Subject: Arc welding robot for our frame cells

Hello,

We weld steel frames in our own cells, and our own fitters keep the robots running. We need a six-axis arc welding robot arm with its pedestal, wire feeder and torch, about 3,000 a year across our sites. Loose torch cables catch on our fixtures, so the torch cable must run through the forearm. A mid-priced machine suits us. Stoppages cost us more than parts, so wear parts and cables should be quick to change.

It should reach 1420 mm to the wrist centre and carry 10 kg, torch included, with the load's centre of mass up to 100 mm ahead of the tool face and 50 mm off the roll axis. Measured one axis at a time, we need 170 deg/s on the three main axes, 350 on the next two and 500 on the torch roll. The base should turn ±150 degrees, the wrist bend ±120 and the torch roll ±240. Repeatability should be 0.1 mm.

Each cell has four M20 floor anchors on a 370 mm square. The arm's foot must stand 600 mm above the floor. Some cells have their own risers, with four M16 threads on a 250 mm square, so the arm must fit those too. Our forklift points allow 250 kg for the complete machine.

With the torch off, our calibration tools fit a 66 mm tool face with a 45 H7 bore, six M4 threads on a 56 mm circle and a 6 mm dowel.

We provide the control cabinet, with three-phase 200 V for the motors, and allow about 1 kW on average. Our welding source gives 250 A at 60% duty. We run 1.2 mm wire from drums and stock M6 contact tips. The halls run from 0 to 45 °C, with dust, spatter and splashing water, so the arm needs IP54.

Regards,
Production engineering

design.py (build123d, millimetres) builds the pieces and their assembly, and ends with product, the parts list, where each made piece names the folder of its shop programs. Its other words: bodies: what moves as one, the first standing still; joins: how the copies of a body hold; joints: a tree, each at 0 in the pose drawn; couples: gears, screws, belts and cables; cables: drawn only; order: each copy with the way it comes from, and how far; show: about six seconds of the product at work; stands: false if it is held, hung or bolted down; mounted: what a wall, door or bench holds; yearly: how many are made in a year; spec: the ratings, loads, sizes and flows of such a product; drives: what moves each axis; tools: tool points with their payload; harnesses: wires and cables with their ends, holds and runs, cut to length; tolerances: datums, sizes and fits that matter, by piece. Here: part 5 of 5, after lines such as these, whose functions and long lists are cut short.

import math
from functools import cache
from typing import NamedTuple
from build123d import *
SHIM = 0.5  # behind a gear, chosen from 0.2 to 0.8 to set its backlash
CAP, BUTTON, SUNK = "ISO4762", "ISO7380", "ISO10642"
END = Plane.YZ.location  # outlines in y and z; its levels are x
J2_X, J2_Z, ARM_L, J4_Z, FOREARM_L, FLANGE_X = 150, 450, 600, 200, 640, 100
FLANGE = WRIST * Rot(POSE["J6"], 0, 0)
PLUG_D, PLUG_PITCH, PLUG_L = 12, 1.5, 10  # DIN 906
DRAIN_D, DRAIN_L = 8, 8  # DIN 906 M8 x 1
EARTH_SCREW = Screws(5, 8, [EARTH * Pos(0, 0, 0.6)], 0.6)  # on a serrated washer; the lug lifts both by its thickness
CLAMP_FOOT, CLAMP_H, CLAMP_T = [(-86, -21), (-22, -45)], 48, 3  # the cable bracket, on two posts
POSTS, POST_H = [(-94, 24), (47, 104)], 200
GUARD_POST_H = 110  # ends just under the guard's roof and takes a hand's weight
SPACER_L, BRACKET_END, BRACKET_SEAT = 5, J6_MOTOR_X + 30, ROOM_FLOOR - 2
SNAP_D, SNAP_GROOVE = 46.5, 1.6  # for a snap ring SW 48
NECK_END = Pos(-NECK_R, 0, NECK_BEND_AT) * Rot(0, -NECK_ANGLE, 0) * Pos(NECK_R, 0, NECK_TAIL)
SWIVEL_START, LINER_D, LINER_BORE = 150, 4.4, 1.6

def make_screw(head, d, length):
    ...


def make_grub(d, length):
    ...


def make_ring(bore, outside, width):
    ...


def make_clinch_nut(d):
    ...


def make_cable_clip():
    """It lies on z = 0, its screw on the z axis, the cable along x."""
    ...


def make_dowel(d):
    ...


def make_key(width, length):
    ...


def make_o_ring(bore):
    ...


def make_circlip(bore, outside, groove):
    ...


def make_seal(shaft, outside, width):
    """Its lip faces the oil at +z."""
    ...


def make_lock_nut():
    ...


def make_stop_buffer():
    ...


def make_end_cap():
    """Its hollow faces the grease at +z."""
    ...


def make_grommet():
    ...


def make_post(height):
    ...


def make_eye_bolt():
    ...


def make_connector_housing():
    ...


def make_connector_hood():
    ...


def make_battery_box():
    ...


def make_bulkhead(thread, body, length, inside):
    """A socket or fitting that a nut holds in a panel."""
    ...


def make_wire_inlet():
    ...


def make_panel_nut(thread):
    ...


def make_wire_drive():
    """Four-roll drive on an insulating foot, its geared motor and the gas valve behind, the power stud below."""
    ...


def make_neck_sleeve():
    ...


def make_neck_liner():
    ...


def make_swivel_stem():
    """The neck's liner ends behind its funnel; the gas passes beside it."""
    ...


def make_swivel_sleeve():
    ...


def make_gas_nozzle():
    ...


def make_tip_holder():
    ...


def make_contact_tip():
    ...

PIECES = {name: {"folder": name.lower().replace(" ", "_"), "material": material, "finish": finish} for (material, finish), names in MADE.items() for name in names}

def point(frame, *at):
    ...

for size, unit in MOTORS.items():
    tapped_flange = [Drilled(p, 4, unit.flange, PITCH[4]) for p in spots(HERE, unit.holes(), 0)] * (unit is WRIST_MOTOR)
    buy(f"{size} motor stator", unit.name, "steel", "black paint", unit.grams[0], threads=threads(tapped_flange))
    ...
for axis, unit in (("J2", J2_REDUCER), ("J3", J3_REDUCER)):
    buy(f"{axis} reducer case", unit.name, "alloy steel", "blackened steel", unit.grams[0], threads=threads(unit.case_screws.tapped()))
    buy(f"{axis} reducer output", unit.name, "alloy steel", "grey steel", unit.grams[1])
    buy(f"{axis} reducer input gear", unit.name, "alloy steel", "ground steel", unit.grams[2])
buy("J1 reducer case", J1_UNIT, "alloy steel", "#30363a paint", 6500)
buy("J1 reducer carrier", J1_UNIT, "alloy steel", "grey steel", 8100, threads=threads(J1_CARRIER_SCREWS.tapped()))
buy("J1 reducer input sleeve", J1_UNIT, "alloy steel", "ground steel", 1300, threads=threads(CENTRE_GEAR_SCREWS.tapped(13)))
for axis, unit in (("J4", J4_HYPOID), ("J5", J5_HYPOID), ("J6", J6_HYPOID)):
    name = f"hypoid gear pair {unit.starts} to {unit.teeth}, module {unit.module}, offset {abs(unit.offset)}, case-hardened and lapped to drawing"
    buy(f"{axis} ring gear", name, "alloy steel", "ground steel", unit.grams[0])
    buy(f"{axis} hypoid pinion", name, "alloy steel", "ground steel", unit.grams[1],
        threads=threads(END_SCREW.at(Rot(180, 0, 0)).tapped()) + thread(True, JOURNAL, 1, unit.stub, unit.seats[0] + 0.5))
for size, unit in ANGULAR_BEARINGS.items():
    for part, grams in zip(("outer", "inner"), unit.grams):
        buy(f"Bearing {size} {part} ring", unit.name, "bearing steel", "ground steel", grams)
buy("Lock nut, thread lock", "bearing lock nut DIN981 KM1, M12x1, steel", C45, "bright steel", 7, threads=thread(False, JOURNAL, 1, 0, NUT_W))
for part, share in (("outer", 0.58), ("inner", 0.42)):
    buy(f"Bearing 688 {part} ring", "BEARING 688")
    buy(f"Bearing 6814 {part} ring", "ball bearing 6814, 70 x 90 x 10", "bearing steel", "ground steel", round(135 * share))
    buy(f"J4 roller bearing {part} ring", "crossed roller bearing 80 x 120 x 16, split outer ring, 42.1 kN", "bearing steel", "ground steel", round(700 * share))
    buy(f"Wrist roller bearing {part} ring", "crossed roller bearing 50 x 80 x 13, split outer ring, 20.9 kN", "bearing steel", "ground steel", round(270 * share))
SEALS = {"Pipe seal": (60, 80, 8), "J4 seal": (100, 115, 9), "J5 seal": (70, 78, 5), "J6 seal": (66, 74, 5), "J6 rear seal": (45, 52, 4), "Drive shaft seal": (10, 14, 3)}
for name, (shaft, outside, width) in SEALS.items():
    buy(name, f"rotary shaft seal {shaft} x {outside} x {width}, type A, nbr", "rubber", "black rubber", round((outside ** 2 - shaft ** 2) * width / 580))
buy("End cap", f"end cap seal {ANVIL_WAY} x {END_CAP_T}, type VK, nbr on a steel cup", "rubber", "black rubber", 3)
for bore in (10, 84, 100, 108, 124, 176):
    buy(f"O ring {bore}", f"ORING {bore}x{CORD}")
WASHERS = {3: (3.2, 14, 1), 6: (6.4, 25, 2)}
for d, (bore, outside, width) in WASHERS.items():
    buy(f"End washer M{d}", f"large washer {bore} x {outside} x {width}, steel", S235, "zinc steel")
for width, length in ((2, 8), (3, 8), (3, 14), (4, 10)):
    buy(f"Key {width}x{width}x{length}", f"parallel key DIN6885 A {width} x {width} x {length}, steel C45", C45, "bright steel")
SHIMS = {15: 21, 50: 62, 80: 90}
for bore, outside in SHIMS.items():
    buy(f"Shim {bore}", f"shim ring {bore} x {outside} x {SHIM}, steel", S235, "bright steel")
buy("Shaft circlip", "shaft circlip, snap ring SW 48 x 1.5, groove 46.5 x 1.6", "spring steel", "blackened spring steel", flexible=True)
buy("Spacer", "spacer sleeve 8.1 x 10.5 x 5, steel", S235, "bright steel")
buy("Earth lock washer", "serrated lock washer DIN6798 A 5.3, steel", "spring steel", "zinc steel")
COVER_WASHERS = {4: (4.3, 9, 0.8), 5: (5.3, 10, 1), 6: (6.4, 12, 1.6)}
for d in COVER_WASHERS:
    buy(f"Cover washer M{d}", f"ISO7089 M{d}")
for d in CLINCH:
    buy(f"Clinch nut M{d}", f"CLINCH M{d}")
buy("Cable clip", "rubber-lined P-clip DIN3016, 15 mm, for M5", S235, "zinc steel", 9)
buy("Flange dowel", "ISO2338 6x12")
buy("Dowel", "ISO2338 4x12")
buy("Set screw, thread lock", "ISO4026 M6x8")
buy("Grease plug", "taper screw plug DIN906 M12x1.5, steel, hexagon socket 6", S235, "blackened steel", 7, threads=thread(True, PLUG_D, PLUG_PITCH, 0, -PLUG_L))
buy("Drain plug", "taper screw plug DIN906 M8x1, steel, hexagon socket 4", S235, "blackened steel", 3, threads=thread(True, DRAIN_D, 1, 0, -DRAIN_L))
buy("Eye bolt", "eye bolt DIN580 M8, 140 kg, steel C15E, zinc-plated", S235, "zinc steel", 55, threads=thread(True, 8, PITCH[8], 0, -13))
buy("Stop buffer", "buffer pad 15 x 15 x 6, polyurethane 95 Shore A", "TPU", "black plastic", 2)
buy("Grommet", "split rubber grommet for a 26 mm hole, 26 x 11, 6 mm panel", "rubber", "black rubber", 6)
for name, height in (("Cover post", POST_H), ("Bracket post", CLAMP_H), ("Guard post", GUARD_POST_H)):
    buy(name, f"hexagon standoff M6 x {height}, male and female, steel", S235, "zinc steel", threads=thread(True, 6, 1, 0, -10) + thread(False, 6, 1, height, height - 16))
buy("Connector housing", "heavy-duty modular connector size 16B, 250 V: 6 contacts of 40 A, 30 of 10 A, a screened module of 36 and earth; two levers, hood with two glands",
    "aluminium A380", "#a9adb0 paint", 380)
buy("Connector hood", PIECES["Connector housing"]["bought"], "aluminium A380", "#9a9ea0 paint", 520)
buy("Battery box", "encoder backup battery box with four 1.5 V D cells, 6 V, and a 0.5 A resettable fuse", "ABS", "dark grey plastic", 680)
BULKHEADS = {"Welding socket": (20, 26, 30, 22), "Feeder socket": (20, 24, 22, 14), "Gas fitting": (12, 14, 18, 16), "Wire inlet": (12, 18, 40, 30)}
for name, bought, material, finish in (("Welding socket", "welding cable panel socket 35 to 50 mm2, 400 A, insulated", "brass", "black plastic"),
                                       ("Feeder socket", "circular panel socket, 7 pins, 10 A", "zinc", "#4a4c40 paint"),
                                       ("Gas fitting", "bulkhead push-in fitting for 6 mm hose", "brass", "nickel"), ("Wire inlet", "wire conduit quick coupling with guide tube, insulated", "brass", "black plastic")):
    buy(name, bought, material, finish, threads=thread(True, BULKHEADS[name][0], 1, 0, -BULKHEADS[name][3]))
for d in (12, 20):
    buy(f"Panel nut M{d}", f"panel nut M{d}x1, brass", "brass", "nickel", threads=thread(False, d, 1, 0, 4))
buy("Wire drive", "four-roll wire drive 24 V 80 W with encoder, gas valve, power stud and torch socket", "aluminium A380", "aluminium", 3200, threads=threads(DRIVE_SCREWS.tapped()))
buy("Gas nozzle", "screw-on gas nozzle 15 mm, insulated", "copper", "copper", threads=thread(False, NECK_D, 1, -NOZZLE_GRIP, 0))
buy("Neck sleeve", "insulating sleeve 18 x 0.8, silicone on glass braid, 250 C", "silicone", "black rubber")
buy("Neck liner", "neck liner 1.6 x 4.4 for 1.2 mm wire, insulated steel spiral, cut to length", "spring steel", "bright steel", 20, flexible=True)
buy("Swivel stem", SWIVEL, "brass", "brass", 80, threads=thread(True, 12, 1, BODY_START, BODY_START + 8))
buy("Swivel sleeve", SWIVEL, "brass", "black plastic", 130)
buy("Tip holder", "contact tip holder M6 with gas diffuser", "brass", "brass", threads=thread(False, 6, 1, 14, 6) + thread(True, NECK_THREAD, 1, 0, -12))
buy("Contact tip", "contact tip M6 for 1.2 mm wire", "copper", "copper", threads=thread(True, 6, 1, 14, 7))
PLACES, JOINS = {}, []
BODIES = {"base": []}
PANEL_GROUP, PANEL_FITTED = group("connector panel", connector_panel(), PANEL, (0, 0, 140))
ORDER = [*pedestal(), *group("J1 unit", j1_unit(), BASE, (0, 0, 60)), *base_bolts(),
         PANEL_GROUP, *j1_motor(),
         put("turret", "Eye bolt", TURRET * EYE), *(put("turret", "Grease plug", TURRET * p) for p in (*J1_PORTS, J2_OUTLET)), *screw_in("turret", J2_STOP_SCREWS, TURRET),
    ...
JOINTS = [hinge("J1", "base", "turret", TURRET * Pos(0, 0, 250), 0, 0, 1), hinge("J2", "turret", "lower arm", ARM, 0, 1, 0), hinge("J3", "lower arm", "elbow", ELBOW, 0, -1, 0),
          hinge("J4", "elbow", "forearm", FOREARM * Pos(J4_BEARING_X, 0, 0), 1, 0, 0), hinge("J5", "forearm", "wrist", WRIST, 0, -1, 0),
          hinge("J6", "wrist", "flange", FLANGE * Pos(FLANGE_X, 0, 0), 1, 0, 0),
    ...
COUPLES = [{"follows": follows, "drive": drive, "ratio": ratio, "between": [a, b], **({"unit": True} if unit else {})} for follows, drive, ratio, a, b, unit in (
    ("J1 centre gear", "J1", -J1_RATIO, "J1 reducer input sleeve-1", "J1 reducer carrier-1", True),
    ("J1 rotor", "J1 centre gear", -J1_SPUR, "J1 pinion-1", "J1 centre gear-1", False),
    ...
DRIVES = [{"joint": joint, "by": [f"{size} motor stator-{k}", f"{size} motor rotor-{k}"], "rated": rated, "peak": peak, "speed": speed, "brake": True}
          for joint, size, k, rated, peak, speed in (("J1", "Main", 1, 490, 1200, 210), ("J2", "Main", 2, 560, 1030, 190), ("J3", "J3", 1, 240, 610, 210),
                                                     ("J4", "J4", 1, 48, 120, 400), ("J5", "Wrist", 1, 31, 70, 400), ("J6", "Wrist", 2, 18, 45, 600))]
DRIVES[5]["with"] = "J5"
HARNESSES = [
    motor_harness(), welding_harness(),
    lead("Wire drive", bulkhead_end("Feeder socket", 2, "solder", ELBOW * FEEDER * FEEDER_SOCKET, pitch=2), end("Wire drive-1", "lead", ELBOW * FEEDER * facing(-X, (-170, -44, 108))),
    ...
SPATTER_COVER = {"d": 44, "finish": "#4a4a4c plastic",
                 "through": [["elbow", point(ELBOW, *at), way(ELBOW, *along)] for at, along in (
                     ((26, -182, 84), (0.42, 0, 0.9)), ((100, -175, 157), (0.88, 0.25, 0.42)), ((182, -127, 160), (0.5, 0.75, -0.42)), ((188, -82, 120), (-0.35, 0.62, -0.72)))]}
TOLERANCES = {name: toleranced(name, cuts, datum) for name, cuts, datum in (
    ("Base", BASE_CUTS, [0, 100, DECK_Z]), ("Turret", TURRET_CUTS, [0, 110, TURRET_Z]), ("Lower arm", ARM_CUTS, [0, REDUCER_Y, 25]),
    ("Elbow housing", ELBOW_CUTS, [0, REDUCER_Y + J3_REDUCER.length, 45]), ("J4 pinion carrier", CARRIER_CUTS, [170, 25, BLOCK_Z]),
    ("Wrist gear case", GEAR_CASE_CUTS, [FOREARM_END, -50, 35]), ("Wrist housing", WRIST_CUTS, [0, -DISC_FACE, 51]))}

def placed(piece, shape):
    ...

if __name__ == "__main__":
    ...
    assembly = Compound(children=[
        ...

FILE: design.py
        *placed("Lock nut, thread lock", make_lock_nut()),  # Lock nut, thread lock
        *placed("Pipe seal", make_seal(*SEALS["Pipe seal"])),  # Pipe seal
        *placed("J4 seal", make_seal(*SEALS["J4 seal"])),  # J4 seal
        *placed("J5 seal", make_seal(*SEALS["J5 seal"])),  # J5 seal
        *placed("J6 seal", make_seal(*SEALS["J6 seal"])),  # J6 seal
        *placed("J6 rear seal", make_seal(*SEALS["J6 rear seal"])),  # J6 rear seal
        *placed("Drive shaft seal", make_seal(*SEALS["Drive shaft seal"])),  # Drive shaft seal
        *placed("O ring 10", make_o_ring(10)),  # O ring 10
        *placed("O ring 84", make_o_ring(84)),  # O ring 84
        *placed("O ring 100", make_o_ring(100)),  # O ring 100
        *placed("O ring 108", make_o_ring(108)),  # O ring 108
        *placed("O ring 124", make_o_ring(124)),  # O ring 124
        *placed("O ring 176", make_o_ring(176)),  # O ring 176
        *placed("End washer M3", make_ring(*WASHERS[3])),  # End washer M3
        *placed("End washer M6", make_ring(*WASHERS[6])),  # End washer M6
        *placed("Key 2x2x8", make_key(2, 8)),  # Key 2x2x8
        *placed("Key 3x3x8", make_key(3, 8)),  # Key 3x3x8
        *placed("Key 3x3x14", make_key(3, 14)),  # Key 3x3x14
        *placed("Key 4x4x10", make_key(4, 10)),  # Key 4x4x10
        *placed("Shim 15", make_ring(15.05, SHIMS[15], SHIM)),  # Shim 15
        *placed("Shim 50", make_ring(50.05, SHIMS[50], SHIM)),  # Shim 50
        *placed("Shim 80", make_ring(80.05, SHIMS[80], SHIM)),  # Shim 80
        *placed("Shaft circlip", make_circlip(SNAP_D, 51.1, SNAP_GROOVE)),  # Shaft circlip
        *placed("Spacer", make_ring(8.1, 10.5, SPACER_L)),  # Spacer
        *placed("Earth lock washer", make_ring(5.3, 10, EARTH_SCREW.grip)),  # Earth lock washer
        *placed("Cover washer M4", make_ring(*COVER_WASHERS[4])),  # Cover washer M4
        *placed("Cover washer M5", make_ring(*COVER_WASHERS[5])),  # Cover washer M5
        *placed("Cover washer M6", make_ring(*COVER_WASHERS[6])),  # Cover washer M6
        *placed("Clinch nut M4", make_clinch_nut(4)),  # Clinch nut M4
        *placed("Clinch nut M5", make_clinch_nut(5)),  # Clinch nut M5
        *placed("Cable clip", make_cable_clip()),  # Cable clip
        *placed("Flange dowel", make_dowel(6)),  # Flange dowel
        *placed("Dowel", make_dowel(4)),  # Dowel
        *placed("Set screw, thread lock", make_grub(6, 8)),  # Set screw, thread lock
        *placed("Grease plug", make_grub(PLUG_D, PLUG_L)),  # Grease plug
        *placed("Drain plug", make_grub(DRAIN_D, DRAIN_L)),  # Drain plug
        *placed("Eye bolt", make_eye_bolt()),  # Eye bolt
        *placed("Stop buffer", make_stop_buffer()),  # Stop buffer
        *placed("End cap", make_end_cap()),  # End cap
        *placed("Grommet", make_grommet()),  # Grommet
        *placed("Cover post", make_post(POST_H)),  # Cover post
        *placed("Bracket post", make_post(CLAMP_H)),  # Bracket post
        *placed("Guard post", make_post(GUARD_POST_H)),  # Guard post
        *placed("Connector housing", make_connector_housing()),  # Connector housing
        *placed("Connector hood", make_connector_hood()),  # Connector hood
        *placed("Battery box", make_battery_box()),  # Battery box
        *placed("Welding socket", make_bulkhead(*BULKHEADS["Welding socket"])),  # Welding socket
        *placed("Feeder socket", make_bulkhead(*BULKHEADS["Feeder socket"])),  # Feeder socket
        *placed("Gas fitting", make_bulkhead(*BULKHEADS["Gas fitting"])),  # Gas fitting
        *placed("Wire inlet", make_wire_inlet()),  # Wire inlet

        *placed("Panel nut M12", make_panel_nut(12)),  # Panel nut M12
        *placed("Panel nut M20", make_panel_nut(20)),  # Panel nut M20
        *placed("Wire drive", make_wire_drive()),  # Wire drive
        *placed("Gas nozzle", make_gas_nozzle()),  # Gas nozzle
        *placed("Neck sleeve", make_neck_sleeve()),  # Neck sleeve
        *placed("Neck liner", make_neck_liner()),  # Neck liner
        *placed("Swivel stem", make_swivel_stem()),  # Swivel stem
        *placed("Swivel sleeve", make_swivel_sleeve()),  # Swivel sleeve
        *placed("Tip holder", make_tip_holder()),  # Tip holder
        *placed("Contact tip", make_contact_tip()),  # Contact tip
        *placed("Button screw M4x6, thread lock", make_screw(BUTTON, 4, 6)),  # Button screw M4x6, thread lock
        *placed("Cap screw M3x6, thread lock", make_screw(CAP, 3, 6)),  # Cap screw M3x6, thread lock
        *placed("Cap screw M3x8, thread lock", make_screw(CAP, 3, 8)),  # Cap screw M3x8, thread lock
        *placed("Cap screw M3x12, thread lock", make_screw(CAP, 3, 12)),  # Cap screw M3x12, thread lock
        *placed("Cap screw M4x6, thread lock", make_screw(CAP, 4, 6)),  # Cap screw M4x6, thread lock
        *placed("Cap screw M4x8, thread lock", make_screw(CAP, 4, 8)),  # Cap screw M4x8, thread lock
        *placed("Cap screw M4x10, thread lock", make_screw(CAP, 4, 10)),  # Cap screw M4x10, thread lock
        *placed("Cap screw M4x12, thread lock", make_screw(CAP, 4, 12)),  # Cap screw M4x12, thread lock
        *placed("Cap screw M4x16, thread lock", make_screw(CAP, 4, 16)),  # Cap screw M4x16, thread lock
        *placed("Cap screw M4x20, thread lock", make_screw(CAP, 4, 20)),  # Cap screw M4x20, thread lock
        *placed("Cap screw M5x8, thread lock", make_screw(CAP, 5, 8)),  # Cap screw M5x8, thread lock
        *placed("Cap screw M5x10, thread lock", make_screw(CAP, 5, 10)),  # Cap screw M5x10, thread lock
        *placed("Cap screw M5x12, thread lock", make_screw(CAP, 5, 12)),  # Cap screw M5x12, thread lock
        *placed("Cap screw M5x16, thread lock", make_screw(CAP, 5, 16)),  # Cap screw M5x16, thread lock
        *placed("Cap screw M5x20, thread lock", make_screw(CAP, 5, 20)),  # Cap screw M5x20, thread lock
        *placed("Cap screw M5x25, thread lock", make_screw(CAP, 5, 25)),  # Cap screw M5x25, thread lock
        *placed("Cap screw M5x45, thread lock", make_screw(CAP, 5, 45)),  # Cap screw M5x45, thread lock
        *placed("Cap screw M5x55, thread lock", make_screw(CAP, 5, 55)),  # Cap screw M5x55, thread lock
        *placed("Cap screw M6x12, thread lock", make_screw(CAP, 6, 12)),  # Cap screw M6x12, thread lock
        *placed("Cap screw M6x16, thread lock", make_screw(CAP, 6, 16)),  # Cap screw M6x16, thread lock
        *placed("Cap screw M6x20, thread lock", make_screw(CAP, 6, 20)),  # Cap screw M6x20, thread lock
        *placed("Cap screw M6x50, thread lock", make_screw(CAP, 6, 50)),  # Cap screw M6x50, thread lock
        *placed("Cap screw M8x16, thread lock", make_screw(CAP, 8, 16)),  # Cap screw M8x16, thread lock
        *placed("Cap screw M8x25, thread lock", make_screw(CAP, 8, 25)),  # Cap screw M8x25, thread lock
        *placed("Cap screw M8x65, thread lock", make_screw(CAP, 8, 65)),  # Cap screw M8x65, thread lock
        *placed("Cap screw M10x30, thread lock", make_screw(CAP, 10, 30)),  # Cap screw M10x30, thread lock
        *placed("Cap screw M10x60, thread lock", make_screw(CAP, 10, 60)),  # Cap screw M10x60, thread lock
        *placed("Cap screw M10x70, thread lock", make_screw(CAP, 10, 70)),  # Cap screw M10x70, thread lock
        *placed("Cap screw M16x20, thread lock", make_screw(CAP, 16, 20)),  # Cap screw M16x20, thread lock
        *placed("Cap screw M16x35, thread lock", make_screw(CAP, 16, 35)),  # Cap screw M16x35, thread lock
        *placed("Cap screw M20x25, thread lock", make_screw(CAP, 20, 25)),  # Cap screw M20x25, thread lock
        *placed("Countersunk screw M3x10, thread lock", make_screw(SUNK, 3, 10)),  # Countersunk screw M3x10, thread lock
        *placed("Countersunk screw M4x12, thread lock", make_screw(SUNK, 4, 12)),  # Countersunk screw M4x12, thread lock
        *placed("Countersunk screw M4x16, thread lock", make_screw(SUNK, 4, 16)),  # Countersunk screw M4x16, thread lock
        *placed("Cover screw M4x10", make_screw(CAP, 4, 10)),  # Cover screw M4x10
        *placed("Cover screw M5x12", make_screw(CAP, 5, 12)),  # Cover screw M5x12
        *placed("Cover screw M6x16", make_screw(CAP, 6, 16)),  # Cover screw M6x16
        *placed("Earth screw M5x8", make_screw(CAP, 5, 8)),  # Earth screw M5x8
    ])

product = {
    "name": "Six-axis arc welding robot arm", "yearly": 3000,
    "pieces": PIECES, "bodies": BODIES, "joins": JOINS, "joints": JOINTS, "couples": COUPLES, "drives": DRIVES, "order": ORDER,
    "harnesses": HARNESSES, "cables": [SPATTER_COVER],
    "tools": [{"on": "Tool flange-1", "at": point(FLANGE, FLANGE_X, 0, 0), "payload_kg": 10}],
    "tolerances": {**TOLERANCES, "together": [["Forearm", "Wrist gear case"], ["Forearm", "J6 motor bracket"], ["J4 pinion carrier", "J4 gear pan"]]},
    "stands": False, "mounted": ["Floor plate-1"],
    "spec": {"grams": 218000, "volts": 200, "watts": 1000, "ip": 54, "celsius": [0, 45],
             "flows": [{"of": "shielding gas", "bar": 0.2, "bore": 1.5, "in": point(FLANGE, SWIVEL_START + 2, 0, 0), "out": point(FLANGE * END * NECK_END, 6, 0, 30)}]},
    "show": [{"move": {"J2": -12, "J3": 28, "J5": -30}, "seconds": 0.9},
             {"move": {"J1": -62, "J2": 14, "J3": 26, "J4": 55, "J5": -25, "J6": -140}, "seconds": 1.3},
             {"move": {"J1": -55, "J2": 22, "J3": 22, "J4": 45, "J5": -8, "J6": -140}, "seconds": 0.6},
             {"move": {"J1": -27, "J2": 10, "J3": 6, "J4": 20, "J5": 0, "J6": -90}, "seconds": 1.2, "steady": True},
             {"move": {"J1": 1, "J2": 22, "J3": 22, "J4": -5, "J5": -8, "J6": 135}, "seconds": 1.4, "steady": True},
             {"move": {"J1": 0, "J2": 0, "J3": 0, "J4": 0, "J5": 0, "J6": 0}, "seconds": 1}],
}
